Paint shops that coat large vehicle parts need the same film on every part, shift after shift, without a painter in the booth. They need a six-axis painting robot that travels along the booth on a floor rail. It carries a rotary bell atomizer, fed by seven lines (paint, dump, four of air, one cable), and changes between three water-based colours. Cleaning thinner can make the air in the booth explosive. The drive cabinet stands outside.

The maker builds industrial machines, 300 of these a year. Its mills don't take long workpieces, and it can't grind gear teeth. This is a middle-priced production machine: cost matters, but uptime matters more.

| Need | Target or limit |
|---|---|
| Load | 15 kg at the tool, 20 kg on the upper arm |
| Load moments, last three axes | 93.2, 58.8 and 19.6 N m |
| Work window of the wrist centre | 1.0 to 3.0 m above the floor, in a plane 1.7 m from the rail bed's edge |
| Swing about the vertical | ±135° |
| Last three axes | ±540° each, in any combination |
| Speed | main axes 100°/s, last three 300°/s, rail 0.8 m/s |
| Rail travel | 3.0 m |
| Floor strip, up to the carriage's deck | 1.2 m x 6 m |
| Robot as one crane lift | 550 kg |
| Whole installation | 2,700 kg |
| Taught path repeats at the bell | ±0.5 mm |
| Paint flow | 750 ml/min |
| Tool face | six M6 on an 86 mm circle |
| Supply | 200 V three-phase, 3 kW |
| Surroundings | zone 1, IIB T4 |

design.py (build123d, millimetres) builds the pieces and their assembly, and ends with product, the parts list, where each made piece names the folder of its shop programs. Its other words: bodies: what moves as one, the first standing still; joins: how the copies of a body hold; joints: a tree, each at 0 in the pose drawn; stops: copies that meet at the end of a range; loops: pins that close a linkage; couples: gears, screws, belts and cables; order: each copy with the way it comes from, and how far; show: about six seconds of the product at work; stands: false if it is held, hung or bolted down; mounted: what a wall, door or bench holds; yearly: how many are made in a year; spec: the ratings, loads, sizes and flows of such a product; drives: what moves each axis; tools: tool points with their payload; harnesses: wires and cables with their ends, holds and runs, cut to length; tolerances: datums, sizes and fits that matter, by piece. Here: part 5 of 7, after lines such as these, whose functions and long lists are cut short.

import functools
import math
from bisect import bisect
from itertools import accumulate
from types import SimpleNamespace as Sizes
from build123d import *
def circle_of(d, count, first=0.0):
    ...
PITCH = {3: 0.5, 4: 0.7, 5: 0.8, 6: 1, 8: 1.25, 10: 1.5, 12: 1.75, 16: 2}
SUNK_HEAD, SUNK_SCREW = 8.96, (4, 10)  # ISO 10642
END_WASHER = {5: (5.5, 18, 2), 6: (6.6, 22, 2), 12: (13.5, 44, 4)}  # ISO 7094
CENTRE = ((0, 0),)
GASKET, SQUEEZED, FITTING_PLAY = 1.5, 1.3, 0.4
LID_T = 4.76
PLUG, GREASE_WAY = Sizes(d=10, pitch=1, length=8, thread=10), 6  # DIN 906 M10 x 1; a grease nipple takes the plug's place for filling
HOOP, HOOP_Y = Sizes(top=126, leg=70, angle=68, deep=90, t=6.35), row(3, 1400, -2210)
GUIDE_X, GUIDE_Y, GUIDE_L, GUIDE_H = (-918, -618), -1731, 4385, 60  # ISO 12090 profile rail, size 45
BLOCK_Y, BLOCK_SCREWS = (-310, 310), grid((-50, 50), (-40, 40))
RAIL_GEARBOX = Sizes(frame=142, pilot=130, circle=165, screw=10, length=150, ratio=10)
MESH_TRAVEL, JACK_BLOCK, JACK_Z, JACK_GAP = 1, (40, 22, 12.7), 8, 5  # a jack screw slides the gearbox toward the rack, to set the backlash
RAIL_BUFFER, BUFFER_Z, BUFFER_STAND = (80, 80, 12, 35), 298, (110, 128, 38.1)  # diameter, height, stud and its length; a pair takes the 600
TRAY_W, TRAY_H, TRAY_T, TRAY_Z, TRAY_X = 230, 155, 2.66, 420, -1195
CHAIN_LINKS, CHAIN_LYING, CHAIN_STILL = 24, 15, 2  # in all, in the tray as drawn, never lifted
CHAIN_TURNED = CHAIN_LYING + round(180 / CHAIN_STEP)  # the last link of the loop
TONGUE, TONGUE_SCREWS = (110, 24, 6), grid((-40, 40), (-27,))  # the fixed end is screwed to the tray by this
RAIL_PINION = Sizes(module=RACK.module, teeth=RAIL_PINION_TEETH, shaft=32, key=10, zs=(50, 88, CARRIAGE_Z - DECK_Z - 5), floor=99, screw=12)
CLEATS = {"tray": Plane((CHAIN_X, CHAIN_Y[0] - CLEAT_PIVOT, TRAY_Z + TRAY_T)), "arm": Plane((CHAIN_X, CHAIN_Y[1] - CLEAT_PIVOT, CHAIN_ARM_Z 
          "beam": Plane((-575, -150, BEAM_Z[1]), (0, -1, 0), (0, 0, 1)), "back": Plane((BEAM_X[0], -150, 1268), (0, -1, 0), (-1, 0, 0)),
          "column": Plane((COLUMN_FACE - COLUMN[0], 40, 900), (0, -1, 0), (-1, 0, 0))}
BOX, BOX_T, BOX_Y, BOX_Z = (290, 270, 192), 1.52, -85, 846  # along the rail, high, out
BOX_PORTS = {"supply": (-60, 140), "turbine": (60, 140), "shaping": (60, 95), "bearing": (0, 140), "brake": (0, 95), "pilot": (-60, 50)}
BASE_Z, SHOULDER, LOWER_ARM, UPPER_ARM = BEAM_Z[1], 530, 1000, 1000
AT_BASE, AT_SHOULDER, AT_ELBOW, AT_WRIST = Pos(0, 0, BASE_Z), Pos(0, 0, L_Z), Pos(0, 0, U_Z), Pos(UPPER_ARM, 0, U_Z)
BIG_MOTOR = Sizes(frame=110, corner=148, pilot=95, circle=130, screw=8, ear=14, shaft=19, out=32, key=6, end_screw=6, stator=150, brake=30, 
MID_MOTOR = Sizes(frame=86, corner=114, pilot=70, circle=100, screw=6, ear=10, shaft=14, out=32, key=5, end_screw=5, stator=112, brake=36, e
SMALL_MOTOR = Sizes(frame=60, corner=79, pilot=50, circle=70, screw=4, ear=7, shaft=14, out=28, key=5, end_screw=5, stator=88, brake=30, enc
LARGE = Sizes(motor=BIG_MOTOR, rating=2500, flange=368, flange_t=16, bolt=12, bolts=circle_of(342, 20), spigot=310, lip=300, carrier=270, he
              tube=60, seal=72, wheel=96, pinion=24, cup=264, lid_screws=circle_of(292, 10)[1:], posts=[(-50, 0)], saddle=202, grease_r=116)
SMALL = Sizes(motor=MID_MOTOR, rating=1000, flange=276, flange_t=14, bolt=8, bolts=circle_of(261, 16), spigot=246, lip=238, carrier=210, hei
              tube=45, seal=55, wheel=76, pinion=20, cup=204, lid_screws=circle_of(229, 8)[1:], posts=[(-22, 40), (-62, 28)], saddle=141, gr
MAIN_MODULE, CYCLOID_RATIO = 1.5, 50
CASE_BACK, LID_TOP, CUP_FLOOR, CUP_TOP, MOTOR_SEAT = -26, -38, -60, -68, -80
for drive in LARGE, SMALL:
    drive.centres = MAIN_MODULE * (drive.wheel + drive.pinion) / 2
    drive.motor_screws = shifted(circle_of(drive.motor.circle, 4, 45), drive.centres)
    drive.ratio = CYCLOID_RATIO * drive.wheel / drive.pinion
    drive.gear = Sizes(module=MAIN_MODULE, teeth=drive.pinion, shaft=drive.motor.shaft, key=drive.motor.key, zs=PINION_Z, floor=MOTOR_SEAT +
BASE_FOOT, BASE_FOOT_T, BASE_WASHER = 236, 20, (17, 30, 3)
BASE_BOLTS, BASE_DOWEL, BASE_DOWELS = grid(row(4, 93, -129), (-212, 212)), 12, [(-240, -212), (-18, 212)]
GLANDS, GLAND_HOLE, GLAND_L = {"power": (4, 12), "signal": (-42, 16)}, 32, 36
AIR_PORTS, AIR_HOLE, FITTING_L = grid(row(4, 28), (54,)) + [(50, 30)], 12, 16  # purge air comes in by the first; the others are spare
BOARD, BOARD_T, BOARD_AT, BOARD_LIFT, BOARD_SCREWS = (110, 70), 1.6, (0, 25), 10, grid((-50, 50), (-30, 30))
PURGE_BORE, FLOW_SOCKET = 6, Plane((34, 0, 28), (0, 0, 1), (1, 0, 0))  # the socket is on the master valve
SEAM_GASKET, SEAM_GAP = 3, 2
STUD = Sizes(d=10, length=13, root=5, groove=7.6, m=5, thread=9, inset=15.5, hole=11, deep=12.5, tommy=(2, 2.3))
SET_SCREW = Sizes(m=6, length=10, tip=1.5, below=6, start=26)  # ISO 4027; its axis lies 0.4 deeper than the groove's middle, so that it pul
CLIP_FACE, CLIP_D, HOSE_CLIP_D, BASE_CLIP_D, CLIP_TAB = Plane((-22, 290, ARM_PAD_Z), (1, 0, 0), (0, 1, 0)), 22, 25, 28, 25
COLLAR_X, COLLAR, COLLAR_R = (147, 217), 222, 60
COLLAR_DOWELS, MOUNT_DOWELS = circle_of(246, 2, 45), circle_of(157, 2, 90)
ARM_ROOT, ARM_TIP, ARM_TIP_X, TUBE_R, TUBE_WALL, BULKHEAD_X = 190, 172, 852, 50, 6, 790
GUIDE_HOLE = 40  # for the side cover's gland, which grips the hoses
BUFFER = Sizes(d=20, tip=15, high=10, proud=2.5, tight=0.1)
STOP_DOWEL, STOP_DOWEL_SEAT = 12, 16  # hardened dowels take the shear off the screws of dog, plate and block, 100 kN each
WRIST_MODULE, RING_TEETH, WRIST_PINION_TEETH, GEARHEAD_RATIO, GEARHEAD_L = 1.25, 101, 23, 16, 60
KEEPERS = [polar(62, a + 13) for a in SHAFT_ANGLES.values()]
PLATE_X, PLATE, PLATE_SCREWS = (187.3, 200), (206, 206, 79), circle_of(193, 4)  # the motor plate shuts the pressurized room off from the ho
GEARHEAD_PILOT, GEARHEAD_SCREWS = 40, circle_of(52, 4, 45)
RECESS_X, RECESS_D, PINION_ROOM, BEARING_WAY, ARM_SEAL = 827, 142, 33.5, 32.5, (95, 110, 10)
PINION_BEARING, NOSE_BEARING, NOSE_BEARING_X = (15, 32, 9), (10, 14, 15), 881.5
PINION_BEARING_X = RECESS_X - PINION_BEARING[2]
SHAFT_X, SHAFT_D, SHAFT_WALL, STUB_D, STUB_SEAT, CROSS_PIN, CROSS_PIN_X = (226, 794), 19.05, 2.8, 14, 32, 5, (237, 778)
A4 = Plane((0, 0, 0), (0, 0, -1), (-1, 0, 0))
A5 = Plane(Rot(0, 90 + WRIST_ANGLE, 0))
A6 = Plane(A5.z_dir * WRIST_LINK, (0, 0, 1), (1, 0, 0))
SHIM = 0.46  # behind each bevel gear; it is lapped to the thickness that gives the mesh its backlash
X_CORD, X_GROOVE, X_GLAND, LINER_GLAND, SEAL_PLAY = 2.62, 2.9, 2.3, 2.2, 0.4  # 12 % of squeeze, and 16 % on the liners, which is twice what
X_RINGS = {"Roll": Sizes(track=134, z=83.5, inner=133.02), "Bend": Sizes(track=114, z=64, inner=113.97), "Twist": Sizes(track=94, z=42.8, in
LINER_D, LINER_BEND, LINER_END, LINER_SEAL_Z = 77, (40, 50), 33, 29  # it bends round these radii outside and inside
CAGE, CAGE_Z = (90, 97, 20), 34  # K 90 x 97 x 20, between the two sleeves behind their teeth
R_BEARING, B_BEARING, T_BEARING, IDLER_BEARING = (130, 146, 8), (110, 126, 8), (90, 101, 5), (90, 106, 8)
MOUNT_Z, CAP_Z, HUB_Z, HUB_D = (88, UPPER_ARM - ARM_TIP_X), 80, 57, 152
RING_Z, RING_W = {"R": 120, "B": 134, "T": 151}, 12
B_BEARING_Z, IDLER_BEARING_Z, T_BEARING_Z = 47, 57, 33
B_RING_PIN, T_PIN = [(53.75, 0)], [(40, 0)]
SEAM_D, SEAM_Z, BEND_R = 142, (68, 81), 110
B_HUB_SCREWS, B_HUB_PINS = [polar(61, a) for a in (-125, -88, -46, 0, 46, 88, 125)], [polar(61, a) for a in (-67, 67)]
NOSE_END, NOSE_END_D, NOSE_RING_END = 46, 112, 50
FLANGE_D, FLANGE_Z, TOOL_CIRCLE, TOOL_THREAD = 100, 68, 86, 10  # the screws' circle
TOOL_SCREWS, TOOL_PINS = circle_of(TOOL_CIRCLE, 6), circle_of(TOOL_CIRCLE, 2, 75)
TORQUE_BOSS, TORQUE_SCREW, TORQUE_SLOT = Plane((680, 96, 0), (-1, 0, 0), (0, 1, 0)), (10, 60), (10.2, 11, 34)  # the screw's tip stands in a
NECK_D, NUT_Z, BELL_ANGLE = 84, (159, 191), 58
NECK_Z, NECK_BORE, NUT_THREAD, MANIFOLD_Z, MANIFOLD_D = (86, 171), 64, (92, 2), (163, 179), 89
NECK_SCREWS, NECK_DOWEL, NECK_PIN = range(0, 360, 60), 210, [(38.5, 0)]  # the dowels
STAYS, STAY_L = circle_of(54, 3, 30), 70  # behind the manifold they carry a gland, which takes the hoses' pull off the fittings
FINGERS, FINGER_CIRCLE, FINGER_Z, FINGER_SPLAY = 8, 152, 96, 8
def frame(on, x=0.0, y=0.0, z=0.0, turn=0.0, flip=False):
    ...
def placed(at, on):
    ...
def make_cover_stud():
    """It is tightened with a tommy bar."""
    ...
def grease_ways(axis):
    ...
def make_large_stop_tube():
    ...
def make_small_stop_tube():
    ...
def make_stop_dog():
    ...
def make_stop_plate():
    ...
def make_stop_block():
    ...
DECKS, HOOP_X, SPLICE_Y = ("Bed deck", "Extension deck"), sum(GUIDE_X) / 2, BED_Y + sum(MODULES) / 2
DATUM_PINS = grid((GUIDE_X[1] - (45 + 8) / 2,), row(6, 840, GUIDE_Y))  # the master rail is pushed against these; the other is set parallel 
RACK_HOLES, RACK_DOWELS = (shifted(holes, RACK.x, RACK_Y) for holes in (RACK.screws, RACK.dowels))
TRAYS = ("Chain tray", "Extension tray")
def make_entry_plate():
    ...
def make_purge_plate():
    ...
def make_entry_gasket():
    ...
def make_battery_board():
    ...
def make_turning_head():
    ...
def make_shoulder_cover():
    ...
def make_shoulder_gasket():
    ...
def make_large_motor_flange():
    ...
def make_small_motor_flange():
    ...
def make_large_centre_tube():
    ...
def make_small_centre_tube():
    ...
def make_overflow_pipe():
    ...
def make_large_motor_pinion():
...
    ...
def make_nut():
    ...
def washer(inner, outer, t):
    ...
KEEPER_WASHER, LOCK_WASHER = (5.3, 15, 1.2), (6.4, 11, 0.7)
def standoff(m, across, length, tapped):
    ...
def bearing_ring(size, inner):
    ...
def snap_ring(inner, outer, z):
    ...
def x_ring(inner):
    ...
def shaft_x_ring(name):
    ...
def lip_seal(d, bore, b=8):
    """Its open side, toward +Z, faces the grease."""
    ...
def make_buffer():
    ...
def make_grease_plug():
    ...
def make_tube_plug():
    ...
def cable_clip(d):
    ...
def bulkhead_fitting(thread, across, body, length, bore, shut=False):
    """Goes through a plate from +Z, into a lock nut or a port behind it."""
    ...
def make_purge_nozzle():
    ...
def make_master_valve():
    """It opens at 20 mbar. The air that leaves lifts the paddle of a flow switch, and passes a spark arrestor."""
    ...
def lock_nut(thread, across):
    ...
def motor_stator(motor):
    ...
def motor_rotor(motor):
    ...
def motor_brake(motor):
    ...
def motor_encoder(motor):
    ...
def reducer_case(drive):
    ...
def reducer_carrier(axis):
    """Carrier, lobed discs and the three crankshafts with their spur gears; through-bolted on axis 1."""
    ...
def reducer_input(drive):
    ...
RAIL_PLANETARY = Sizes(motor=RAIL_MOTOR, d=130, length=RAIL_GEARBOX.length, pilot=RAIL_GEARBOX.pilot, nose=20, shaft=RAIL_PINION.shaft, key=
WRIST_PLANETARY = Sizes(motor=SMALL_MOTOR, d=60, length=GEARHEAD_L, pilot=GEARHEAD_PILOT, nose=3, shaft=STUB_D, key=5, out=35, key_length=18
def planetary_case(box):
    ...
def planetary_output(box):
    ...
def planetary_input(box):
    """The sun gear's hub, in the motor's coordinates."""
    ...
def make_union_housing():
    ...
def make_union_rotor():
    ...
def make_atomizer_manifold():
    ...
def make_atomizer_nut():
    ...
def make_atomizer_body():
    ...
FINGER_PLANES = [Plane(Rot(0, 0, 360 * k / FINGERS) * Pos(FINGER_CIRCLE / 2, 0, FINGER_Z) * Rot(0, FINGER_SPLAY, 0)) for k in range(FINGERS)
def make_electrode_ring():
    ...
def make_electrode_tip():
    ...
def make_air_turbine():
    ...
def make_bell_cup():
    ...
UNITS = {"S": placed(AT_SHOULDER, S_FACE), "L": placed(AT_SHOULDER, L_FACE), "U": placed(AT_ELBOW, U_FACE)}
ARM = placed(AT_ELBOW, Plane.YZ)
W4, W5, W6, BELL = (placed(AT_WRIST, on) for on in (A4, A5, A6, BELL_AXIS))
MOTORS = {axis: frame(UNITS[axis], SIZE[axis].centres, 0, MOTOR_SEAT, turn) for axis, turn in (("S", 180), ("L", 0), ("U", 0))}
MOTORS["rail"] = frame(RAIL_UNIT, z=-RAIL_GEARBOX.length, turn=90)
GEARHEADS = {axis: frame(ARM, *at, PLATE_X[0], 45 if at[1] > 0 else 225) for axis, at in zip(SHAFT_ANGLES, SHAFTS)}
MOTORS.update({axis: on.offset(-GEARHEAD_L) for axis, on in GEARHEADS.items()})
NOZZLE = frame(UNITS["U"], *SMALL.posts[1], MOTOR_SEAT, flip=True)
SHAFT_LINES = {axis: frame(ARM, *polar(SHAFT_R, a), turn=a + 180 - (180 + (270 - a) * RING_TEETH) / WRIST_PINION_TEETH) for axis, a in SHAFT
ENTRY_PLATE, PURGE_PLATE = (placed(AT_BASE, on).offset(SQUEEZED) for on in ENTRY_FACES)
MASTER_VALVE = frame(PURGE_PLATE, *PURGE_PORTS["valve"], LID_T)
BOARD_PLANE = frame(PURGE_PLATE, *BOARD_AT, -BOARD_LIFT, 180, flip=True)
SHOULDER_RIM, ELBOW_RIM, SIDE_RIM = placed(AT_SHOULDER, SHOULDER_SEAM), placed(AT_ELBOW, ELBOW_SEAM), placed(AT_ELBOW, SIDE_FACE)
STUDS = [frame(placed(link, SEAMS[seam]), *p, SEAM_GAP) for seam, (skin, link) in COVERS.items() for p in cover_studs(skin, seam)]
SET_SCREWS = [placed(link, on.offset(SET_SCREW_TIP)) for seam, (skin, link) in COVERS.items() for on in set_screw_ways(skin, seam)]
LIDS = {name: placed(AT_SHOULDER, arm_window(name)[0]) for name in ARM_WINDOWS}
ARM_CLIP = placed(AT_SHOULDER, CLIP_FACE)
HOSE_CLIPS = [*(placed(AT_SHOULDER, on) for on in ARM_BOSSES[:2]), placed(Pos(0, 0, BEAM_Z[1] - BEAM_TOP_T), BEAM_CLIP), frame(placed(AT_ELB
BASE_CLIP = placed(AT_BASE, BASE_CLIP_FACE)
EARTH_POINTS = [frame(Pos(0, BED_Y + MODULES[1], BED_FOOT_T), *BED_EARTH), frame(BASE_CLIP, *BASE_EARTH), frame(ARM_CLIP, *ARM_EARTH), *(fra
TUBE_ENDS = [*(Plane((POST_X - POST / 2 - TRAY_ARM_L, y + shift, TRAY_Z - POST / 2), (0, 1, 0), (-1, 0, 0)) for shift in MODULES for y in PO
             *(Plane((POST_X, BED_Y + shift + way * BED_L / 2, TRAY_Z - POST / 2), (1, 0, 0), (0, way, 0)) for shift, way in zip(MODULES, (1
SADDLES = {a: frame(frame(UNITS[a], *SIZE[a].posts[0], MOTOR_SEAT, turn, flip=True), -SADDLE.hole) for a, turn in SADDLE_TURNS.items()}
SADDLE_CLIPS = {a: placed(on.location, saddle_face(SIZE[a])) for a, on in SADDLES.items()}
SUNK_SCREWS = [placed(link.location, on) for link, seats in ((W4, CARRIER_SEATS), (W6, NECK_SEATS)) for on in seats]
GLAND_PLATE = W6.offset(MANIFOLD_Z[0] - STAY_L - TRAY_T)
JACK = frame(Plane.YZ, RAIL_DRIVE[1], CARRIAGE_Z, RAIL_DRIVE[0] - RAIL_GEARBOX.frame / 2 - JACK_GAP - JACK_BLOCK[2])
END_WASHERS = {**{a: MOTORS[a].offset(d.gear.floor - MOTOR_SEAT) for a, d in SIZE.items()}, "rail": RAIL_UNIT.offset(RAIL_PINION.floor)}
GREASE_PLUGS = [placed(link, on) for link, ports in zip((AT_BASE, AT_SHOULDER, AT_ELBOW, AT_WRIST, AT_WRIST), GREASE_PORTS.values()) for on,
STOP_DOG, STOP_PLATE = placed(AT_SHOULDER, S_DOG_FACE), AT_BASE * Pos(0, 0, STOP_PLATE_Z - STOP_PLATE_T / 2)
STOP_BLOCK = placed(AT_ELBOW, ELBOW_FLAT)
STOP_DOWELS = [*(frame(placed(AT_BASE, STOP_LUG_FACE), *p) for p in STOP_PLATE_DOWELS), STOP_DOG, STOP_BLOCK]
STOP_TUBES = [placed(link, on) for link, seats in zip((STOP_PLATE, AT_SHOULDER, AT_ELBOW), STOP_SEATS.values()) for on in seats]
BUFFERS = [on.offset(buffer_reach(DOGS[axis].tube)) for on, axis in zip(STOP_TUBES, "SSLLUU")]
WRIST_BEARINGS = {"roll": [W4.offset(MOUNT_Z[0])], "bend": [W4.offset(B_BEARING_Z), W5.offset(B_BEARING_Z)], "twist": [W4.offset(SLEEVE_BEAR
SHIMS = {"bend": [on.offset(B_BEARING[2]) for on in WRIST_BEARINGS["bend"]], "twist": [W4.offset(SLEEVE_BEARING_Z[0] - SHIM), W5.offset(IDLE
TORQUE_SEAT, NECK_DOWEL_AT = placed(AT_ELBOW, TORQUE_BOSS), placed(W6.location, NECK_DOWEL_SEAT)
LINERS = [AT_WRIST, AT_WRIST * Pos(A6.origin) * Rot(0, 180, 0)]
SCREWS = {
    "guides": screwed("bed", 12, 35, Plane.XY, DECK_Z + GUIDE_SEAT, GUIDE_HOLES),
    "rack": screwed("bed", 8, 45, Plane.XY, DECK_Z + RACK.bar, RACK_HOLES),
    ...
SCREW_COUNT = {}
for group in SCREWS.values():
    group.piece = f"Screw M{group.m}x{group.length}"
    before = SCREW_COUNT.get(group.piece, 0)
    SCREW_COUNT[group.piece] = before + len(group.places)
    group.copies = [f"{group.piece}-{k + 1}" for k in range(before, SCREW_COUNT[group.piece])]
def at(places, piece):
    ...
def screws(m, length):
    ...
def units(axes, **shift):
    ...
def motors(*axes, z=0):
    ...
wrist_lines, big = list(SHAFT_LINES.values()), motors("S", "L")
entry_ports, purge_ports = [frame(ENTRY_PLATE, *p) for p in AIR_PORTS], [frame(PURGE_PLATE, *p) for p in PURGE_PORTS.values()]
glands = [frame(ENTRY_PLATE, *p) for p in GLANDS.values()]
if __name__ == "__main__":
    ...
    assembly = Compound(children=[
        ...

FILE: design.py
        *at([frame(AT_BASE, *p, BASE_FOOT_T) for p in BASE_BOLTS], washer(*BASE_WASHER)),  # Base washer
        *at([on.offset(-SQUEEZED) for on in (ENTRY_PLATE, PURGE_PLATE)], make_entry_gasket()),  # Entry gasket
        ENTRY_PLATE.location * make_entry_plate(),  # Entry plate-1
        PURGE_PLATE.location * make_purge_plate(),  # Purge plate-1
        *at([on.offset(LID_T) for on in glands], bulkhead_fitting(GLAND_HOLE, 36, 33, GLAND_L, 0)),  # Cable bushing
        SIDE_RIM.offset(LID_T).location * bulkhead_fitting(GUIDE_HOLE, 46, 36, 16, HOSE_CLIP_D),  # Hose guide-1
        frame(SIDE_RIM, flip=True).location * lock_nut(GUIDE_HOLE, 46),  # Lock nut M40-1
        *at([*(frame(on, flip=True) for on in glands), GLAND_PLATE.offset(TRAY_T)], lock_nut(GLAND_HOLE, 36)),  # Lock nut M32
        entry_ports[0].offset(LID_T).location * bulkhead_fitting(AIR_HOLE, 17, 16.5, FITTING_L, PURGE_BORE),  # Purge fitting-1
        *at([on.offset(LID_T) for on in entry_ports[1:]], bulkhead_fitting(AIR_HOLE, 16, 14, FITTING_L, 6, shut=True)),  # Stop fitting
        purge_ports[0].offset(LID_T).location * bulkhead_fitting(AIR_HOLE, 24, 34, 44, 0),  # Pressure switch-1
        MASTER_VALVE.location * make_master_valve(),  # Master valve-1
        *at([frame(on, flip=True) for on in entry_ports + purge_ports], lock_nut(AIR_HOLE, 16)),  # Lock nut M12
        *at([frame(BOARD_PLANE, *p, -BOARD_LIFT) for p in BOARD_SCREWS], standoff(3, 5.5, BOARD_LIFT, 6)),  # Standoff
        BOARD_PLANE.location * make_battery_board(),  # Battery board-1
        *at([BASE_CLIP, SADDLE_CLIPS["S"]], cable_clip(BASE_CLIP_D)),  # Base clip
        SADDLES["S"].location * make_large_cable_saddle(),  # Large cable saddle-1
        SADDLES["U"].location * make_small_cable_saddle(),  # Small cable saddle-1
        AT_SHOULDER * make_turning_head(),  # Turning head-1
        SHOULDER_RIM.location * make_shoulder_gasket(),  # Shoulder gasket-1
        SHOULDER_RIM.offset(SEAM_GAP).location * make_shoulder_cover(),  # Shoulder cover-1
        *at(units("SL"), reducer_case(LARGE)),  # Large reducer case
        UNITS["S"].location * reducer_carrier("S"),  # S reducer carrier-1
        frame(UNITS["S"], *grease_ways("S")[0]).location * make_overflow_pipe(),  # Overflow pipe-1
        UNITS["L"].location * reducer_carrier("L"),  # L reducer carrier-1
        *at(units("SL", turn=180 / LARGE.wheel), reducer_input(LARGE)),  # Large centre gear
        *at(units("SL"), make_large_centre_tube()),  # Large centre tube
        *at(units("SL"), make_large_motor_flange()),  # Large motor flange
        *at(units("SL", z=CUP_TOP), lip_seal(LARGE.tube, LARGE.seal)),  # Large lip seal
        *at(motors("S", "L", z=-MOTOR_SEAT), make_large_motor_pinion()),  # Large motor pinion
        *at([END_WASHERS[a] for a in "SL"], washer(*END_WASHER[LARGE.gear.screw])),  # Large end washer
        *at(big, motor_stator(BIG_MOTOR)),  # Large motor stator
        *at(big, motor_rotor(BIG_MOTOR)),  # Large motor rotor
        *at(big, motor_brake(BIG_MOTOR)),  # Large motor brake
        *at(big, motor_encoder(BIG_MOTOR)),  # Large motor encoder
        AT_SHOULDER * make_lower_arm(),  # Lower arm-1
        LIDS["shoulder"].location * make_shoulder_lid_gasket(),  # Shoulder lid gasket-1
        LIDS["middle"].location * make_middle_lid_gasket(),  # Middle lid gasket-1
        LIDS["elbow"].location * make_elbow_lid_gasket(),  # Elbow lid gasket-1
        LIDS["shoulder"].offset(SQUEEZED).location * make_shoulder_lid(),  # Shoulder lid-1
        LIDS["middle"].offset(SQUEEZED).location * make_middle_lid(),  # Middle lid-1
        LIDS["elbow"].offset(SQUEEZED).location * make_elbow_lid(),  # Elbow lid-1
        *at([ARM_CLIP, SADDLE_CLIPS["U"]], cable_clip(CLIP_D)),  # Cable clip
        *at(HOSE_CLIPS, cable_clip(HOSE_CLIP_D)),  # Hose clip
        AT_ELBOW * make_elbow_housing(),  # Elbow housing-1
        STOP_DOG.location * make_stop_dog(),  # Stop dog-1
        STOP_PLATE * make_stop_plate(),  # Stop plate-1
        STOP_BLOCK.location * make_stop_block(),  # Stop block-1
        *at(STOP_DOWELS, pin(STOP_DOWEL, -STOP_DOWEL_SEAT, STOP_DOWEL_SEAT)),  # Stop dowel
        *at(STOP_TUBES[:4], make_large_stop_tube()),  # Large stop tube
        *at(STOP_TUBES[4:], make_small_stop_tube()),  # Small stop tube
        *at(BUFFERS, make_buffer()),  # Buffer
        ELBOW_RIM.location * make_elbow_gasket(),  # Elbow gasket-1
        ELBOW_RIM.offset(SEAM_GAP).location * make_elbow_cover(),  # Elbow cover-1
        *at(STUDS, make_cover_stud()),  # Cover stud
        *at(SET_SCREWS, make_set_screw()),  # Cover set screw
        UNITS["U"].location * reducer_case(SMALL),  # Small reducer case-1
        UNITS["U"].location * reducer_carrier("U"),  # U reducer carrier-1
        *at(units("U", turn=180 / SMALL.wheel), reducer_input(SMALL)),  # Small centre gear
        UNITS["U"].location * make_small_centre_tube(),  # Small centre tube-1
        UNITS["U"].location * make_small_motor_flange(),  # Small motor flange-1
        *at(units("U", z=CUP_TOP), lip_seal(SMALL.tube, SMALL.seal)),  # Small lip seal
        *at(motors("U", z=-MOTOR_SEAT), make_small_motor_pinion()),  # Small motor pinion
        MOTORS["U"].location * motor_stator(MID_MOTOR),  # Small motor stator-1
        MOTORS["U"].location * motor_rotor(MID_MOTOR),  # Small motor rotor-1
        MOTORS["U"].location * motor_brake(MID_MOTOR),  # Small motor brake-1
        MOTORS["U"].location * motor_encoder(MID_MOTOR),  # Small motor encoder-1
        END_WASHERS["U"].location * washer(*END_WASHER[SMALL.gear.screw]),  # Small end washer-1
        *at(GREASE_PLUGS, make_grease_plug()),  # Grease plug
        AT_ELBOW * make_upper_arm(),  # Upper arm-1
        *at([frame(ARM, *p, COLLAR_X[0] - 8) for p in COLLAR_DOWELS], pin(6, 0, 16)),  # Collar dowel
        *at([frame(ARM, *p, ARM_TIP_X - 8) for p in MOUNT_DOWELS], pin(6, 0, 16)),  # Mount dowel
        SIDE_RIM.location * make_side_cover(),  # Side cover-1
        ARM.offset(PLATE_X[0]).location * make_motor_plate(),  # Motor plate-1
        NOZZLE.location * make_purge_nozzle(),  # Purge nozzle-1
        *at(GEARHEADS.values(), planetary_case(WRIST_PLANETARY)),  # Wrist gearbox case
        *at([on.offset(PLATE_X[0]) for on in wrist_lines], planetary_output(WRIST_PLANETARY)),  # Wrist gearbox output
        *at(motors(*"RBT"), planetary_input(WRIST_PLANETARY)),  # Wrist gearbox input
        *at(motors(*"RBT"), motor_stator(SMALL_MOTOR)),  # Wrist motor stator
        *at(motors(*"RBT"), motor_rotor(SMALL_MOTOR)),  # Wrist motor rotor
        *at(motors(*"RBT"), motor_brake(SMALL_MOTOR)),  # Wrist motor brake
        *at(motors(*"RBT"), motor_encoder(SMALL_MOTOR)),  # Wrist motor encoder
        *at(wrist_lines, make_coupling()),  # Coupling
        *at(wrist_lines, make_drive_shaft()),  # Drive shaft
        *at([frame(on.location * Plane.XZ.location, 0, CROSS_PIN_X[0]) for on in wrist_lines], spring_pin(24)),  # Coupling pin
        *at([frame(on.location * Plane.XZ.location, 0, CROSS_PIN_X[1]) for on in wrist_lines], spring_pin(20)),  # Pinion pin
        SHAFT_LINES["R"].location * make_roll_pinion(),  # Roll pinion-1
        SHAFT_LINES["B"].location * make_bend_pinion(),  # Bend pinion-1
        SHAFT_LINES["T"].location * make_twist_pinion(),  # Twist pinion-1
        *at([on.offset(PINION_BEARING_X) for on in wrist_lines], bearing_ring(PINION_BEARING, True)),  # Pinion bearing inner
        *at([on.offset(PINION_BEARING_X) for on in wrist_lines], bearing_ring(PINION_BEARING, False)),  # Pinion bearing outer
        *at([on.offset(NOSE_BEARING_X) for on in wrist_lines], needle_bearing(*NOSE_BEARING)),  # Needle bearing
        ARM.offset(RECESS_X - ARM_SEAL[2]).location * lip_seal(*ARM_SEAL),  # Arm lip seal-1
        *at([frame(ARM, *p, RECESS_X) for p in KEEPERS], washer(*KEEPER_WASHER)),  # Keeper washer
        ARM.offset(ARM_TIP_X).location * make_wrist_mount(),  # Wrist mount-1
        ARM.offset(UPPER_ARM - MOUNT_Z[0]).location * make_mount_cap(),  # Mount cap-1
        *at(WRIST_BEARINGS["roll"], bearing_ring(R_BEARING, True)),  # Roll bearing inner
        *at(WRIST_BEARINGS["roll"], bearing_ring(R_BEARING, False)),  # Roll bearing outer
        *at(WRIST_BEARINGS["bend"], bearing_ring(B_BEARING, True)),  # Bend bearing inner
        *at(WRIST_BEARINGS["bend"], bearing_ring(B_BEARING, False)),  # Bend bearing outer
        *at(WRIST_BEARINGS["twist"], bearing_ring(T_BEARING, True)),  # Twist bearing inner
        *at(WRIST_BEARINGS["twist"], bearing_ring(T_BEARING, False)),  # Twist bearing outer
        W4.location * make_roll_hub(),  # Roll hub-1
        W4.offset(MOUNT_Z[0] + R_BEARING[2]).location * make_roll_nut(),  # Roll nut-1
        AT_WRIST * make_roll_housing(),  # Roll housing-1
        W4.location * make_bend_sleeve(),  # Bend sleeve-1
        *at([frame(on, z=B_BEARING_Z, flip=True) for on in (W4, W5)], make_bend_nut()),  # Bend nut
        W4.location * make_bend_ring_gear(),  # Bend ring gear-1
        W4.location * make_twist_sleeve(),  # Twist sleeve-1
        W4.location * make_twist_ring_gear(),  # Twist ring gear-1
        frame(W4, *B_RING_PIN[0], RING_Z["B"] - 5).location * pin(3, 0, 16),  # Ring dowel-1
        *at([frame(W4, *T_PIN[0], T_END - 6), frame(W6, *T_PIN[0], 40), *(frame(W5, *p, SEAM_Z[1] - 4) for p in B_HUB_PINS), NECK_DOWEL_AT.offset(-10)], pin(4, 0, 10)),  # Wrist dowel
        W4.location * make_union_carrier(),  # Union carrier-1
        W4.location * make_union_rotor(),  # Union rotor-1
        W4.location * make_union_housing(),  # Union housing-1
        TORQUE_SEAT.location * cap_screw(*TORQUE_SCREW),  # Torque screw-1
        *at(WRIST_BEARINGS["idler"], bearing_ring(IDLER_BEARING, True)),  # Idler bearing inner
        *at(WRIST_BEARINGS["idler"], bearing_ring(IDLER_BEARING, False)),  # Idler bearing outer
        W4.offset(CAGE_Z).location * needle_bearing(*CAGE),  # Needle cage-1
        *at(SHIMS["bend"], make_bend_shim()),  # Bend shim
        *at(SHIMS["twist"], make_twist_shim()),  # Twist shim
        W5.offset(IDLER_BEARING_Z - SHIM).location * make_idler_shim(),  # Idler shim-1
        *at(LINERS, make_wrist_liner()),  # Wrist liner
        *at([placed(liner, on.offset(LINER_SEAL_Z)) for liner in LINERS for on in (A4, A5)], x_ring(LINER_SEAT - 2 * LINER_GLAND)),  # Liner seal
        W5.location * make_seam_ring(),  # Seam ring-1
        W5.location * make_bend_hub(),  # Bend hub-1
        W5.location * make_idler_gear(),  # Idler gear-1
        W5.location * snap_ring(87, 94.5, IDLER_BEARING_Z - 1.2),  # Idler shaft ring-1
        W5.location * snap_ring(101.5, 109, IDLER_Z[1]),  # Idler bore ring-1
        AT_WRIST * make_bend_housing(),  # Bend housing-1
        W6.location * make_twist_gear(),  # Twist gear-1

        W6.location * make_nose_ring(),  # Nose ring-1
        W6.location * make_tool_flange(),  # Tool flange-1
        W4.offset(X_RINGS["Roll"].z).location * shaft_x_ring("Roll"),  # Roll seal-1
        W5.offset(X_RINGS["Bend"].z).location * shaft_x_ring("Bend"),  # Bend seal-1
        W6.offset(X_RINGS["Twist"].z).location * shaft_x_ring("Twist"),  # Twist seal-1
        W6.location * make_atomizer_adapter(),  # Atomizer adapter-1
        *at([frame(W6, *p, FLANGE_Z - 6) for p in TOOL_PINS], pin(5, 0, 12)),  # Tool dowel
        W6.location * make_atomizer_sleeve(),  # Atomizer sleeve-1
        frame(W6, *NECK_PIN[0], NECK_Z[1] - 7).location * pin(4, 0, 20),  # Manifold dowel-1
        W6.location * make_atomizer_manifold(),  # Atomizer manifold-1
        *at([frame(W6, *p, MANIFOLD_Z[0], flip=True) for p in STAYS], standoff(4, 7, STAY_L, 10)),  # Gland stay
        GLAND_PLATE.location * make_gland_plate(),  # Gland plate-1
        frame(GLAND_PLATE, flip=True).location * bulkhead_fitting(GLAND_HOLE, 36, 34, 26, HOSE_CLIP_D),  # Hose gland-1
        W6.location * make_atomizer_nut(),  # Atomizer nut-1
        AT_WRIST * make_atomizer_body(),  # Atomizer body-1
        BELL.location * make_electrode_ring(),  # Electrode ring-1
        *at([BELL.location * on.location for on in FINGER_PLANES], make_electrode_tip()),  # Electrode tip
        BELL.location * make_air_turbine(),  # Air turbine-1
        BELL.location * make_bell_cup(),  # Bell cup-1
        *at([*(frame(CLEATS["tray"], *p, -TRAY_T, flip=True) for p in TONGUE_SCREWS), frame(JACK, 0, JACK_Z, flip=True)], make_nut()),  # Nut M6
        *at(EARTH_POINTS, washer(*LOCK_WASHER)),  # Earth lock washer
        *at([on.offset(LOCK_WASHER[2]) for on in EARTH_POINTS], cap_screw(6, 10)),  # Earth screw
        *at(TUBE_ENDS, make_tube_plug()),  # Tube plug
        *screws(3, 6),  # Screw M3x6
        *screws(3, 16),  # Screw M3x16
        *at(SUNK_SCREWS, make_sunk_screw()),  # Sunk screw
        *screws(4, 12),  # Screw M4x12
        *screws(4, 16),  # Screw M4x16
        *screws(4, 20),  # Screw M4x20
        *screws(4, 35),  # Screw M4x35
        *screws(5, 10),  # Screw M5x10
        *screws(5, 16),  # Screw M5x16
        *screws(5, 20),  # Screw M5x20
        *screws(6, 8),  # Screw M6x8
        *screws(6, 12),  # Screw M6x12
        *screws(6, 16),  # Screw M6x16
        *screws(6, 20),  # Screw M6x20
        *screws(6, 25),  # Screw M6x25
        *screws(6, 65),  # Screw M6x65
        *screws(8, 16),  # Screw M8x16
        *screws(8, 25),  # Screw M8x25
        *screws(8, 30),  # Screw M8x30
        *screws(8, 45),  # Screw M8x45
        *screws(8, 75),  # Screw M8x75
        *screws(10, 20),  # Screw M10x20
        *screws(10, 30),  # Screw M10x30
        *screws(10, 35),  # Screw M10x35
        *screws(10, 40),  # Screw M10x40
        *screws(10, 80),  # Screw M10x80
        *screws(12, 30),  # Screw M12x30
        *screws(12, 35),  # Screw M12x35
        *screws(12, 50),  # Screw M12x50
        *screws(12, 65),  # Screw M12x65
        *screws(16, 40),  # Screw M16x40
        *screws(16, 45),  # Screw M16x45
    ])


# Pieces
BLUE, DARK_BLUE, GREY, RAIL_GREY, STAINLESS = "#1f6cc6 paint", "#1c3f9e paint", "#a9a9ac paint", "#5c5d5a paint", "brushed stainless steel"
STEEL, IRON, ALUMINIUM, GEAR_STEEL, ALLOY = "mild steel S235", "ductile iron", "aluminium A356", "case-hardening steel 16MnCr5", "alloy steel 42CrMo4"
C45, V2A, GREY_IRON, ALUMINIUM_BAR, ALUMINIUM_SHEET, RUBBER, FOAM = "steel C45", "stainless steel 304", "cast iron", "aluminium 6061-T6", "aluminium 5052-H32", "rubber FKM", "foam"


def made(names, material, finish):
    return {name: {"folder": name.lower().replace(" ", "_"), "material": material, "finish": finish} for name in names.split(", ")}


def bought(name, finish, grams=None, material="steel", **words):
    return {"bought": name, "finish": finish, "material": material, **({"grams": grams} if grams else {}), **words}


def thread(d, z0, z1, places=CENTRE, male=False, pitch=None, on=Plane.XY):
    return [{"male": male, "d": d, "pitch": pitch or PITCH[d], "from": on.from_local_coords((*p, z0)), "to": on.from_local_coords((*p, z1))} for p in places]


def servomotor(size, kind, kilograms, motor=None):
    name = f"{kind}, 200 V, with shaft seal, 24 V spring brake and absolute encoder"
    shares = {"stator": ("black paint", 580), "rotor": ("ground steel", 220), "brake": ("dark grey paint", 170), "encoder": ("black paint", 30)}
    parts = {f"{size} motor {part}": bought(name, finish, share * kilograms) for part, (finish, share) in shares.items()}
    if motor:
        parts[f"{size} motor rotor"]["threads"] = thread(motor.end_screw, motor.out, motor.out - 16)
    return parts


def cycloidal(size, drive, axes, grams):
    name = f"hollow cycloidal reducer {drive.rating} N m, ratio {CYCLOID_RATIO}, with main bearings, seal and centre gear"
    tapped = {"threads": thread(drive.out_bolt, drive.height, drive.height - 20, drive.out_bolts)}
    return {f"{size} reducer case": bought(name, BLUE, grams[0], threads=thread(6, CASE_BACK, CASE_BACK + 15, drive.lid_screws)), f"{size} centre gear": bought(name, "ground steel", grams[2]),
            **{f"{a} reducer carrier": bought(name, "ground steel", grams[1], **({} if a == "S" else tapped)) for a in axes}}


def planetary(size, box, ratio, grams):
    name, motor = f"planetary gearbox {box.d} mm, ratio {ratio}", box.motor
    threads = thread(motor.screw, -box.length, 14 - box.length, circle_of(motor.circle, 4, 45)) + (thread(5, 0, -10, GEARHEAD_SCREWS) if box is WRIST_PLANETARY else [])
    tapped = {"threads": thread(RAIL_PINION.screw, box.out, box.out - 28)} if box is RAIL_PLANETARY else {}
    return {f"{size} gearbox case": bought(name, "blackened steel", grams[0], threads=threads), f"{size} gearbox output": bought(name, "ground steel", grams[1], **tapped),
            f"{size} gearbox input": bought(name, "ground steel", grams[2])}


def through_plate(name, finish, grams, d, material="brass"):
    return bought(name, finish, grams, material, threads=thread(d, 0, -14, male=True, pitch=1.5))


ATOMIZER = "rotary bell atomizer with air-bearing turbine air motor, speed pick-up, paint and dump valves, 24 V high-voltage cascade, outside electrodes and quick-change manifold"
PUMP = "flushable metering gear pump with filter and relief valve, geared to a flameproof AC servomotor 400 W 200 V with encoder"
VALVES = "colour change valve manifold for hazardous areas, with stainless passages, four 24 V pilot-operated valves (three colours, thinner), a check valve for flush air, two pilot outputs and a waste port"
REGULATOR_NAME = "flushable paint pressure regulator on a bracket, with shut-off cocks and a dirt trap"
UNION_NAME = "flushable rotary union with six passages (paint, dump, four of air), 20 bar, PTFE seals, and an eight-way slip ring for hazardous areas, 2 A"
CHAIN, GUIDE = "antistatic energy chain 170 x 56, pitch 134, with clamping end brackets", "profile rail and carriage 45, long flanged"
PIECES = {
    **made("Bed foot, Bed web, Bed bulkhead, Bed wall, Bed deck, Extension deck, Bed gusset, Splice plate, Cover hoop, Hoop pad, Buffer stand", STEEL, RAIL_GREY),
    **made("Riser bar, Carriage plate, Carriage skirt, Carriage apron, Jack block", STEEL, RAIL_GREY),
    **made("Tray post, Tray rail, Tray strut, Tray stringer, Tray arm", STEEL, GREY),
    **made("Pedestal foot, Column, Front gusset, Side gusset, Column rib, Column cap, Brace, Beam floor, Beam side, Beam end, Beam back, Beam top, Chain arm", STEEL, DARK_BLUE),
    **made("Chain tray, Extension tray", V2A, STAINLESS),
    **made("Valve panel, Process box, Box roof, Box shelf, Door strip, Box door, Entry plate, Purge plate, Large cable saddle, Small cable saddle, Gland plate, Atomizer adapter", V2A, STAINLESS),
    **made("Bend shim, Twist shim, Idler shim", V2A, STAINLESS),
    **made("Base, Turning head, Lower arm", IRON, BLUE),
    **made("Stop dog, Stop plate, Stop block, Large stop tube, Small stop tube", STEEL, BLUE),
    **made("Shoulder cover, Elbow housing, Elbow cover, Upper arm", ALUMINIUM, BLUE),
    **made("Shoulder lid, Middle lid, Elbow lid, Side cover", ALUMINIUM_SHEET, BLUE),
    **made("Shoulder gasket, Elbow gasket", FOAM, "black rubber"),  # closed-cell EPDM
    **made("Cover stud", V2A, STAINLESS),
    **made("Entry gasket, Shoulder lid gasket, Middle lid gasket, Elbow lid gasket", RUBBER, "black rubber"),
    **made("Large motor flange, Small motor flange", GREY_IRON, "grey paint"),
    **made("Roll housing, Bend housing", ALUMINIUM, GREY),
    **made("Wrist mount, Mount cap", ALUMINIUM_BAR, GREY),
    **made("Motor plate, Union carrier", ALUMINIUM_BAR, "aluminium"),
    **made("Atomizer sleeve", ALUMINIUM_BAR, "black anodised"),
    **made("Wrist liner", "PA12", "white plastic"),
    **made("Rail pinion, Large motor pinion, Small motor pinion, Roll pinion, Bend pinion, Twist pinion", GEAR_STEEL, "ground steel"),
    **made("Bend sleeve, Bend ring gear, Twist sleeve, Twist ring gear, Bend hub, Idler gear, Twist gear", ALLOY, "steel"),  # the teeth are induction-hardened
    **made("Roll hub, Seam ring", ALLOY, GREY),
    **made("Tool flange, Nose ring", C45, "nickel"),
    **made("Rack", C45, "steel"),
    **made("Overflow pipe", STEEL, "steel"),
    **made("Large centre tube, Small centre tube, Coupling, Drive shaft, Roll nut, Bend nut", C45, "blackened steel"),
    **made("Battery board", "FR4", "green plastic"),
    **servomotor("Large", "AC servomotor 3 kW at 2000 rpm, 4000 rpm at most", 14, BIG_MOTOR), **servomotor("Small", "AC servomotor 1.2 kW", 6, MID_MOTOR), **servomotor("Wrist", "AC servomotor 600 W", 2.2),
    **servomotor("Rail", "flameproof AC servomotor Ex d IIB T4 with potted cable entries, 3 kW at 2000 rpm, 3000 rpm at most", 20),  # it stands outside the pressurized room
    **cycloidal("Large", LARGE, "SL", (13000, 32000, 1800)), **cycloidal("Small", SMALL, "U", (6800, 18000, 1200)),
    **planetary("Rail", RAIL_PLANETARY, RAIL_GEARBOX.ratio, (10000, 5000, 200)), **planetary("Wrist", WRIST_PLANETARY, GEARHEAD_RATIO, (700, 220, 120)),
    **{f"{name} bearing {ring}": bought("crossed roller bearing {} x {} x {}".format(*size), "ground steel", material="bearing steel")
       for name, size in (("Roll", R_BEARING), ("Bend", B_BEARING), ("Twist", T_BEARING), ("Idler", IDLER_BEARING)) for ring in ("inner", "outer")},
    **{f"Pinion bearing {ring}": bought("sealed deep groove ball bearing {} x {} x {}".format(*PINION_BEARING), "ground steel", material="bearing steel") for ring in ("inner", "outer")},
    "Needle bearing": bought("drawn cup needle roller bearing {} x {} x {}".format(*NOSE_BEARING), "ground steel", 6, "bearing steel"),
    "Needle cage": bought("needle roller bearing cage {} x {} x {}".format(*CAGE), "ground steel", 110, "bearing steel"),
    **{f"{name} seal": bought(f"X-ring {ring.inner} x {X_CORD}, FKM", "black rubber", material=RUBBER) for name, ring in {**X_RINGS, "Liner": Sizes(inner=72.69)}.items()},
    **{f"{size} lip seal": bought("rotary shaft seal {} x {} x {}, type A, FKM".format(*sizes), "black rubber", material=RUBBER)
       for size, sizes in (("Large", (LARGE.tube, LARGE.seal, 8)), ("Small", (SMALL.tube, SMALL.seal, 8)), ("Arm", ARM_SEAL))},
    "Idler shaft ring": bought("light flat snap ring (circlip) 1.2 thick, for a shaft of 90", "steel", material="spring steel", flexible=True),
    "Idler bore ring": bought("light flat snap ring (circlip) 1.2 thick, for a bore of 106", "steel", material="spring steel", flexible=True),
    "Guide rail": bought(GUIDE, "ground steel", 45600, "bearing steel"),
    "Guide block": bought(GUIDE, "ground steel", 3700, "bearing steel", threads=thread(12, GUIDE_H, GUIDE_H - 22, BLOCK_SCREWS)),
    "Energy chain link": bought(CHAIN, "black plastic", 345, "PA6-GF30"),
    **{f"{end} chain end": bought(CHAIN, "black plastic", 380, "PA6-GF30") for end in ("Fixed", "Moving")},
    "Cable cleat": bought("eleven-way cable clamp block", "black plastic", 320, "PA6-GF30"),
    **{name: bought(f"rubber-lined P-clip {d}", "zinc steel", 20) for name, d in (("Cable clip", CLIP_D), ("Hose clip", HOSE_CLIP_D), ("Base clip", BASE_CLIP_D))},
    "Buffer": bought(f"conical polyurethane buffer {BUFFER.d} x {BUFFER.high}, 90 Shore A, on a steel plate", "black rubber", 7),
    "Rail buffer": bought("cellular polyurethane buffer {} x {} on a steel plate with stud M{} x {}".format(*RAIL_BUFFER), "black rubber", 400, threads=thread(RAIL_BUFFER[2], 0, -RAIL_BUFFER[3], male=True)),
    "Stop dowel": bought(f"hardened dowel pin ISO 8734 {STOP_DOWEL} x {2 * STOP_DOWEL_SEAT}", "ground steel", material="bearing steel"),
    "Grease plug": bought("taper screw plug DIN906 M10x1", "zinc steel", threads=thread(PLUG.d, 0, -PLUG.length, male=True, pitch=PLUG.pitch)),
    "Cable bushing": through_plate("potted cable bushing M32 for hazardous areas", "black plastic", 220, GLAND_HOLE),
    "Hose guide": through_plate("clamping hose gland M40, for 20 to 28 mm", "black plastic", 40, GUIDE_HOLE, "PA6"),
    "Hose gland": through_plate("clamping cable gland M32, for 18 to 25 mm", "black plastic", 30, GLAND_HOLE, "PA6"),
    **{f"{name} fitting": through_plate(kind, "nickel", 25, AIR_HOLE) for name, kind in (
        ("Supply", "push-in fitting M12, 12 mm tube"), ("Air", "push-in fitting M12, 10 mm tube"), ("Small air", "push-in fitting M12, 6 mm tube"),
        ("Purge", "bulkhead push-in reducer M12, 10 to 8 mm tube, with sealing ring"), ("Stop", "self-sealing bulkhead push-in fitting M12, 6 mm tube, with sealing ring"))},
    "Sealing ring": bought("sealing washer DIN 7603 A 12 x 16 x 1.5", "copper", material="copper"),
    "Purge nozzle": bought("air diffuser for 8 mm tube, with stud M8", "nickel", 20, "brass", threads=thread(8, 0, -10, male=True)),
    "Pressure switch": through_plate("intrinsically safe purge pressure switch Ex ia, 8 V 8 mA", "dark grey plastic", 150, AIR_HOLE),
    "Master valve": through_plate("purge outlet valve with spark arrestor and intrinsically safe flow switch Ex ia, 8 V 8 mA", "aluminium", 260, AIR_HOLE),
    **{f"Lock nut M{d}": bought(f"gland lock nut M{d} x 1.5", "nickel", material="brass", threads=thread(d, 0, 5, pitch=1.5)) for d in (AIR_HOLE, GLAND_HOLE, GUIDE_HOLE)},
    "Standoff": bought("hexagon standoff M3 x 10, male and female", "brass", material="brass", threads=thread(3, 0, -4.5, male=True) + thread(3, BOARD_LIFT, BOARD_LIFT - 6)),
    "Gland stay": bought(f"hexagon standoff M4 x {STAY_L}, male and female", "zinc steel", threads=thread(4, 0, -6, male=True) + thread(4, STAY_L, STAY_L - 10)),
    "Colour valves": bought(VALVES, "black anodised", 1700, "aluminium"),
    "Valve cap": bought(VALVES, "white plastic", 4, "acetal (POM)"),
    "Paint regulator": bought(REGULATOR_NAME, STAINLESS, 1500, "stainless steel 316"),
    "Regulator bonnet": bought(REGULATOR_NAME, "black anodised", 150, "aluminium"),
    "Regulator trap": bought(REGULATOR_NAME, "black plastic", 15, "acetal (POM)"),
    "Cock knob": bought(REGULATOR_NAME, "white plastic", 3, "acetal (POM)"),
    "Flush block": bought("pump flushing block with two air-piloted valves", STAINLESS, 800, "stainless steel 316"),
    "Valve terminal": bought("fieldbus valve terminal 24 V 60 W for hazardous areas, with three proportional air regulators, a brake air valve, a speed input and fused outputs", "aluminium", 5500, "aluminium",
                             threads=thread(AIR_HOLE, BOX[0] / 2 - BOX_T, BOX[0] / 2 - BOX_T - 15, BOX_PORTS.values(), pitch=1.5, on=Plane.YZ)),
    "Metering pump": bought(PUMP, STAINLESS, 9000, "stainless steel 316"),
    "Filter ring": bought(PUMP, "black plastic", 12, "acetal (POM)"),
    "Filter cap": bought(PUMP, "copper", 90, "brass"),
    "Rating plate": bought(PUMP, "aluminium", 4, "aluminium"),
    "Pump terminal box": bought(PUMP, "aluminium", 450, "aluminium"),
    "Pump lantern": bought(PUMP, "#2a78a8 paint", 1500, "aluminium"),
    "Pump drive": bought(PUMP, "#2349a6 paint", 7000, "aluminium"),
    "Pump motor": bought(PUMP, "#2349a6 paint", 5000, "aluminium"),
    "Pump rotor": bought(PUMP, "ground steel", 1000),
    "Union housing": bought(UNION_NAME, "aluminium", 1900, "aluminium"),
    "Union rotor": bought(UNION_NAME, STAINLESS, 1700, "stainless steel 316", threads=[hole for on in CARRIER_SEATS for hole in thread(4, -4, -13, on=on)]),
    "Torque screw": bought("socket head cap screw M{} x {}, threaded to the head".format(*TORQUE_SCREW), "zinc steel", threads=thread(TORQUE_SCREW[0], 0, -TORQUE_SCREW[1], male=True)),
    "Atomizer manifold": bought(ATOMIZER, "aluminium", 190, "aluminium", threads=thread(4, MANIFOLD_Z[0], MANIFOLD_Z[0] + 8, STAYS)),
    "Atomizer nut": bought(ATOMIZER, STAINLESS, 400, V2A, threads=thread(NUT_THREAD[0], NUT_Z[0], NECK_Z[1] + 4, pitch=NUT_THREAD[1])),
    "Atomizer body": bought(ATOMIZER, "black plastic", 2400, "acetal (POM)"),
    "Electrode ring": bought(ATOMIZER, "white plastic", 1500, "acetal (POM)"),
    "Electrode tip": bought(ATOMIZER, "#b03048 plastic", 8, "acetal (POM)"),
    "Air turbine": bought(ATOMIZER, "aluminium", 1100, "aluminium"),
    "Bell cup": bought(ATOMIZER, "steel", 220, "titanium grade 2"),
    "Tube plug": bought("ribbed insert for square tube 31.75", "black plastic", 6, "LDPE"),
    "Cover set screw": bought(f"cone-point set screw ISO 4027 M{SET_SCREW.m} x {SET_SCREW.length}", BLUE, threads=thread(SET_SCREW.m, SET_SCREW.length, (SET_SCREW.m - SET_SCREW.tip) / 2, male=True)),
    "Sunk screw": {"bought": "ISO10642 M{}x{}".format(*SUNK_SCREW), "finish": "blackened steel"},
    "Earth lock washer": bought("serrated lock washer DIN 6798 A 6.4", "zinc steel"),
    "Earth screw": {"bought": "ISO4762 M6x10", "finish": "zinc steel"},
    **{f"{name} pin": bought(f"slotted spring pin ISO 8752 {CROSS_PIN} x {length}, heavy duty", "blackened steel", material="spring steel") for name, length in (("Coupling", 24), ("Pinion", 20))},
    "Keeper washer": bought("large washer ISO 7093 M5", "zinc steel"),
    **{f"{size} end washer": bought(f"extra large washer ISO 7094 M{gear.screw}", "zinc steel") for size, gear in (("Large", LARGE.gear), ("Small", SMALL.gear), ("Rail", RAIL_PINION))},
    **{name: {"bought": size} for name, size in {"Rack dowel": "ISO2338 8x40", "Datum pin": "ISO2338 8x20", "Riser dowel": "ISO2338 10x30", "Collar dowel": "ISO2338 6x16", "Mount dowel": "ISO2338 6x16", "Tool dowel": "ISO2338 5x12",
                                                 "Base dowel": "ISO2338 12x50", "Ring dowel": "ISO2338 3x16", "Wrist dowel": "ISO2338 4x10", "Manifold dowel": "ISO2338 4x20",
                                                 "Nut M6": "ISO4032 M6", "Base washer": "ISO7089 M16", "Door screw": "TAPPING 3.9x9.5"}.items()},
    **{name: {"bought": name.replace("Screw", "ISO4762"), "finish": "zinc steel"} for name in SCREW_COUNT},
}
for name, threads in {
    "Roll hub": thread(R_BEARING[0], 96, 102.5, male=True, pitch=1), "Roll nut": thread(R_BEARING[0], 0, NUT_W, pitch=1), "Bend nut": thread(B_BEARING[0], 0, NUT_W, pitch=1),
    **{name: thread(B_BEARING[0], 39, B_BEARING_Z, male=True, pitch=1) for name in ("Bend sleeve", "Bend hub")},
    "Seam ring": thread(SEAM_THREAD, 59, 66, male=True, pitch=1), "Roll housing": thread(SEAM_THREAD, 58, SEAM_Z[0], pitch=1, on=A5),
    "Nose ring": thread(NOSE_THREAD, T_FACE + 2.5, NOSE_END, male=True, pitch=1), "Bend housing": thread(NOSE_THREAD, T_FACE + 2, NOSE_END, pitch=1, on=A6),
    "Cover stud": thread(STUD.m, 2 * PITCH[STUD.m], STUD.thread, male=True),
    "Atomizer sleeve": thread(NUT_THREAD[0], NUT_Z[0], NECK_Z[1], male=True, pitch=NUT_THREAD[1]),
}.items():
    PIECES[name]["threads"] = threads


# Copies by name: "Rack, Standoff-2, Brace*2" is Rack-1, Standoff-2, Brace-1 and Brace-2
def named(names):
    copies = []
    for name in names.split(", "):
        piece, _, count = name.partition("*")
        copies += [name] if "-" in name or name[0] == "@" else [f"{piece}-{k + 1}" for k in range(int(count or 1))]
    return copies


MAKE = {"S": ("Large", 1), "L": ("Large", 2), "rail": ("Rail", 1), "U": ("Small", 1), "R": ("Wrist", 1), "B": ("Wrist", 2), "T": ("Wrist", 3)}
NUMBER, WRIST_NAME = dict(zip("SLURBT", (1, 2, 3) * 2)), dict(R="Roll", B="Bend", T="Twist")


def of(axis, parts):
    """That axis's copies of pieces that several axes share."""
    return ["{0} {2}-{1}".format(*MAKE[axis], part) for part in parts.split(", ")]


MOTOR_CASE, DRIVE_CASE = "motor stator, motor brake, motor encoder", "reducer case, motor flange, lip seal, motor stator, motor brake, motor encoder"
VALVE_COPIES, REGULATOR_COPIES = "Colour valves, Valve cap*4", "Paint regulator, Regulator bonnet, Regulator trap, Cock knob*2"
PUMP_COPIES = "Metering pump, Filter ring*2, Filter cap, Pump lantern, Pump drive, Rating plate*2, Pump terminal box, Pump motor"
LIFTED_LINKS, STOP_TUBE_COPIES = range(CHAIN_STILL + 1, CHAIN_TURNED + 1), named("Large stop tube*4, Small stop tube*2")
BODIES = {
    "bed": [],
    "carriage": named("Guide block*4, Riser bar*2, Riser dowel*2, Carriage plate, Carriage skirt, Carriage apron, Jack block, Nut M6-3, Rail gearbox case, Pedestal foot, Column, Front gusset*4, Side gusset*2, "
                      "Column rib*6, Column cap*2, Brace*2, Beam floor, Beam side*2, Beam end*2, Beam back, Beam top, Chain arm, Moving chain end, Cable cleat*3, Valve panel, Process box, Box roof, Box shelf, "
                      f"Energy chain link-{CHAIN_LINKS}, Door strip*2, Box door, Door screw*4, Valve terminal, Sealing ring*6, {VALVE_COPIES}, {REGULATOR_COPIES}, Flush block, {PUMP_COPIES}, Base, Base dowel*2, Base washer*8, Entry gasket*2, Entry plate, Purge plate, Cable bushing*2, "
                      "Lock nut M32*2, Supply fitting, Air fitting*2, Small air fitting*3, Purge fitting, Stop fitting*4, Pressure switch, Master valve, Lock nut M12*7, Standoff*4, Battery board, Base clip, "
                      "Earth lock washer-2, Earth screw-2, Earth lock washer-4, Earth screw-4, Earth lock washer-5, Earth screw-5, "
                      "Hose clip-3, S reducer carrier, Overflow pipe, Large centre tube-1, Stop plate, Stop dowel*2, Large stop tube*2, Buffer*2, Grease plug*2") + of("rail", MOTOR_CASE),
    "rail pinion": named("Rail pinion, Rail gearbox output, Rail end washer"),
    "rail rotor": named("Rail gearbox input, Rail motor rotor"),
    "pump": named("Pump rotor"),
    "head": named("Turning head, Shoulder gasket, Shoulder cover, Large cable saddle, Base clip-2, Stop dog, Stop dowel-3, Large stop tube-3, Large stop tube-4, Buffer-3, Buffer-4") + of("S", DRIVE_CASE) + of("L", DRIVE_CASE),
    "lower arm": named("Lower arm, L reducer carrier, U reducer carrier, Large centre tube-2, Small centre tube, Shoulder lid, Middle lid, Elbow lid, Shoulder lid gasket, Middle lid gasket, "
                       "Elbow lid gasket, Cable clip, Hose clip*2, Earth lock washer-3, Earth screw-3, Grease plug-3, Grease plug-4, Grease plug-5, Grease plug-6"),
    "upper arm": named("Elbow housing, Elbow gasket, Elbow cover, Stop block, Stop dowel-4, Small stop tube*2, Buffer-5, Buffer-6, Small cable saddle, Cable clip-2, Upper arm, Collar dowel*2, Mount dowel*2, Hose clip-4, Side cover, Hose guide, Lock nut M40, "
                       "Motor plate, Purge nozzle, Wrist gearbox case*3, Wrist motor stator*3, Wrist motor brake*3, Wrist motor encoder*3, Pinion bearing outer*3, Needle bearing*3, Keeper washer*3, Arm lip seal, "
                       "Grease plug-7, Union housing, Torque screw, Wrist mount, Mount cap, Roll seal, Roll bearing outer") + of("U", DRIVE_CASE),
    **{f"{a} centre gear": of(a, "centre gear") for a in "SLU"},
    **{f"{a} rotor": of(a, "motor rotor, motor pinion, end washer") for a in "SLU"},
    **{f"{a} shaft": of(a, "gearbox output") + named("{0} pinion, Pinion bearing inner-{1}, Coupling-{1}, Drive shaft-{1}, Coupling pin-{1}, Pinion pin-{1}".format(WRIST_NAME[a], NUMBER[a])) for a in "RBT"},
    **{f"{a} rotor": of(a, "motor rotor, gearbox input") for a in "RBT"},
    "roll": named("Roll housing, Roll hub, Roll nut, Roll bearing inner, Bend bearing outer*2, Seam ring, Bend seal, Wrist liner-1, Liner seal*2, Grease plug-8"),
    "bend sleeve": named("Bend sleeve, Bend bearing inner-1, Bend shim-1, Bend nut-1, Twist bearing outer-1, Needle cage, Ring dowel"),
    "bend ring": named("Bend ring gear"),
    "twist sleeve": named("Twist sleeve, Twist bearing inner-1, Twist shim-1, Wrist dowel-1, Union carrier, Union rotor, Sunk screw*3"),
    "twist ring": named("Twist ring gear"),
    "bend": named("Bend housing, Bend hub, Twist seal, Bend bearing inner-2, Bend shim-2, Bend nut-2, Idler bearing outer, Twist bearing outer-2, Idler shim, Idler bore ring, Nose ring, Wrist dowel-3, "
                  "Wrist dowel-4, Wrist liner-2, Liner seal-3, Liner seal-4, Grease plug-9"),
    "idler": named("Idler gear, Idler bearing inner, Twist shim-2, Idler shaft ring"),
    "twist": [f"Sunk screw-{k}" for k in range(4, 10)] + named("Tool flange, Twist gear, Twist bearing inner-2, Twist shim-3, Wrist dowel-2, Atomizer adapter, Tool dowel*2, Wrist dowel-5, Atomizer sleeve, Manifold dowel, Atomizer manifold, "
                   f"Gland stay*3, Gland plate, Hose gland, Lock nut M32-3, Atomizer nut, Atomizer body, Electrode ring, Electrode tip*{FINGERS}, Air turbine"),
    "bell": named("Bell cup"),
    **{f"link {k}": [f"Energy chain link-{k}"] for k in LIFTED_LINKS},
}
for group in SCREWS.values():
    BODIES[group.body] += group.copies
STUD_NUMBERS = {"shoulder": range(1, 7), "elbow": range(7, 13)}
for body, numbers in zip(("head", "upper arm"), STUD_NUMBERS.values()):
    BODIES[body] += [f"Cover {part}-{k}" for part in ("stud", "set screw") for k in numbers]


def joined(how, *pairs):
    return [[copy, other, how] for copies, others in pairs for copy in named(copies) for other in named(others)]


def in_module(k, names):
    """The copies of module k: in the second, "Bed web, Tray post*4" is Bed web-2 and Tray post-5 to Tray post-8."""
    counts = [(piece, int(count or 1)) for piece, _, count in (name.partition("*") for name in names.split(", "))]
    return ", ".join(f"{piece}-{k * n + j}" for piece, n in counts for j in range(1, n + 1))


def module_welds(k):
    pairs = [("Bed web, Bed bulkhead*3, Bed wall, Bed gusset*13, Tray post*4", "Bed foot"), ("Bed gusset*13", "Bed wall"), ("Tray post*4, Tray arm*4", "Tray stringer")]
    posts, bulkheads = (named(in_module(k, names)) for names in ("Tray post*4", "Bed bulkhead*3"))
    return joined("weld", *((in_module(k, a), in_module(k, b)) for a, b in pairs), (f"{in_module(k, 'Bed web, Bed wall')}, {bulkheads[0]}, {bulkheads[-1]}, {STANDS[k]}", DECKS[k]),
                  (in_module(k, "Tray arm*4, Tray stringer"), TRAYS[k]),
                  *((tube, f"{a}, {b}") for tubes in ("Tray rail*3", "Tray strut*3") for tube, a, b in zip(named(in_module(k, tubes)), posts, posts[1:])))


STANDS = ("Buffer stand-2, Buffer stand-4", "Buffer stand-1, Buffer stand-3")
# The welds are MAG fillet welds on steel and TIG welds on stainless sheet, with 309L filler where the tray meets its arms.
# The machined faces that shut the grease rooms and the pressurized room (reducers, motor flanges, motors, collar, motor plate) are sealed with liquid gasket, which isn't drawn
JOINS = [
    *module_welds(0), *module_welds(1), *([f"Cover hoop-{k}", f"Hoop pad-{k}", "weld"] for k in range(1, len(HOOP_Y) + 1)),
    *([f"{name}-{k}", f"{DECKS[y < SPLICE_Y]}-1", "press"] for name, pins in (("Rack dowel", RACK_DOWELS), ("Datum pin", DATUM_PINS)) for k, (_, y) in enumerate(pins, 1)),
    *joined("weld", ("Carriage skirt, Carriage apron, Jack block", "Carriage plate"),
            ("Column, Front gusset*4, Side gusset*2", "Pedestal foot"), ("Front gusset*4, Side gusset*2, Column rib*6, Column cap-1, Brace*2, Chain arm", "Column"),
            ("Column cap-1, Beam floor", "Column cap-2"), ("Brace*2, Beam side*2, Beam end*2, Beam back", "Beam floor"), ("Beam side*2, Beam back, Beam end-2", "Beam top"), ("Box roof, Box shelf", "Process box"),
            ("Door strip-1", "Box shelf"), ("Door strip-2", "Box roof")),
    *joined("press", ("Large centre tube-1", "S reducer carrier"), ("Large centre tube-2", "L reducer carrier"), ("Small centre tube", "U reducer carrier"), ("Collar dowel*2, Mount dowel*2", "Upper arm"),
            ("Ring dowel", "Bend sleeve"), ("Wrist dowel-1", "Twist sleeve"), ("Wrist dowel-2", "Twist gear"), ("Wrist dowel-3, Wrist dowel-4", "Bend housing"),
            ("Tool dowel*2, Wrist dowel-5", "Atomizer adapter"), ("Manifold dowel", "Atomizer sleeve"), ("Riser dowel*2", "Riser bar"),
            ("Needle bearing*3", "Wrist mount"), ("Arm lip seal", "Upper arm"), ("Stop dowel*2", "Stop plate"), ("Stop dowel-3", "Stop dog"), ("Stop dowel-4", "Stop block"),
            ("Overflow pipe", "S reducer carrier"), ("Base dowel*2", "Beam top")),
    *([f"Buffer-{k}", tube, "press"] for k, tube in enumerate(STOP_TUBE_COPIES, 1)),
    *([*of(a, "lip seal, motor flange"), "press"] for a in "SLU"),
    *([copy, f"{WRIST_NAME[a]} pinion-1", "press"] for a in "RBT" for copy in (f"Pinion pin-{NUMBER[a]}", f"Pinion bearing inner-{NUMBER[a]}")),
    *([f"Coupling pin-{k}", f"Coupling-{k}", "press"] for k in (1, 2, 3)),
    *([plug, tube, "press"] for plug, tube in zip(named("Tube plug*10"), named("Tray arm*8, Tray stringer*2"))),
]


# Motion
def hinge(name, on, moves, plane, span=None, way=1):
    return {"name": name, "type": "hinge", "on": on, "moves": moves, "at": plane.origin, "axis": plane.z_dir * way, **({"range": span} if span else {})}
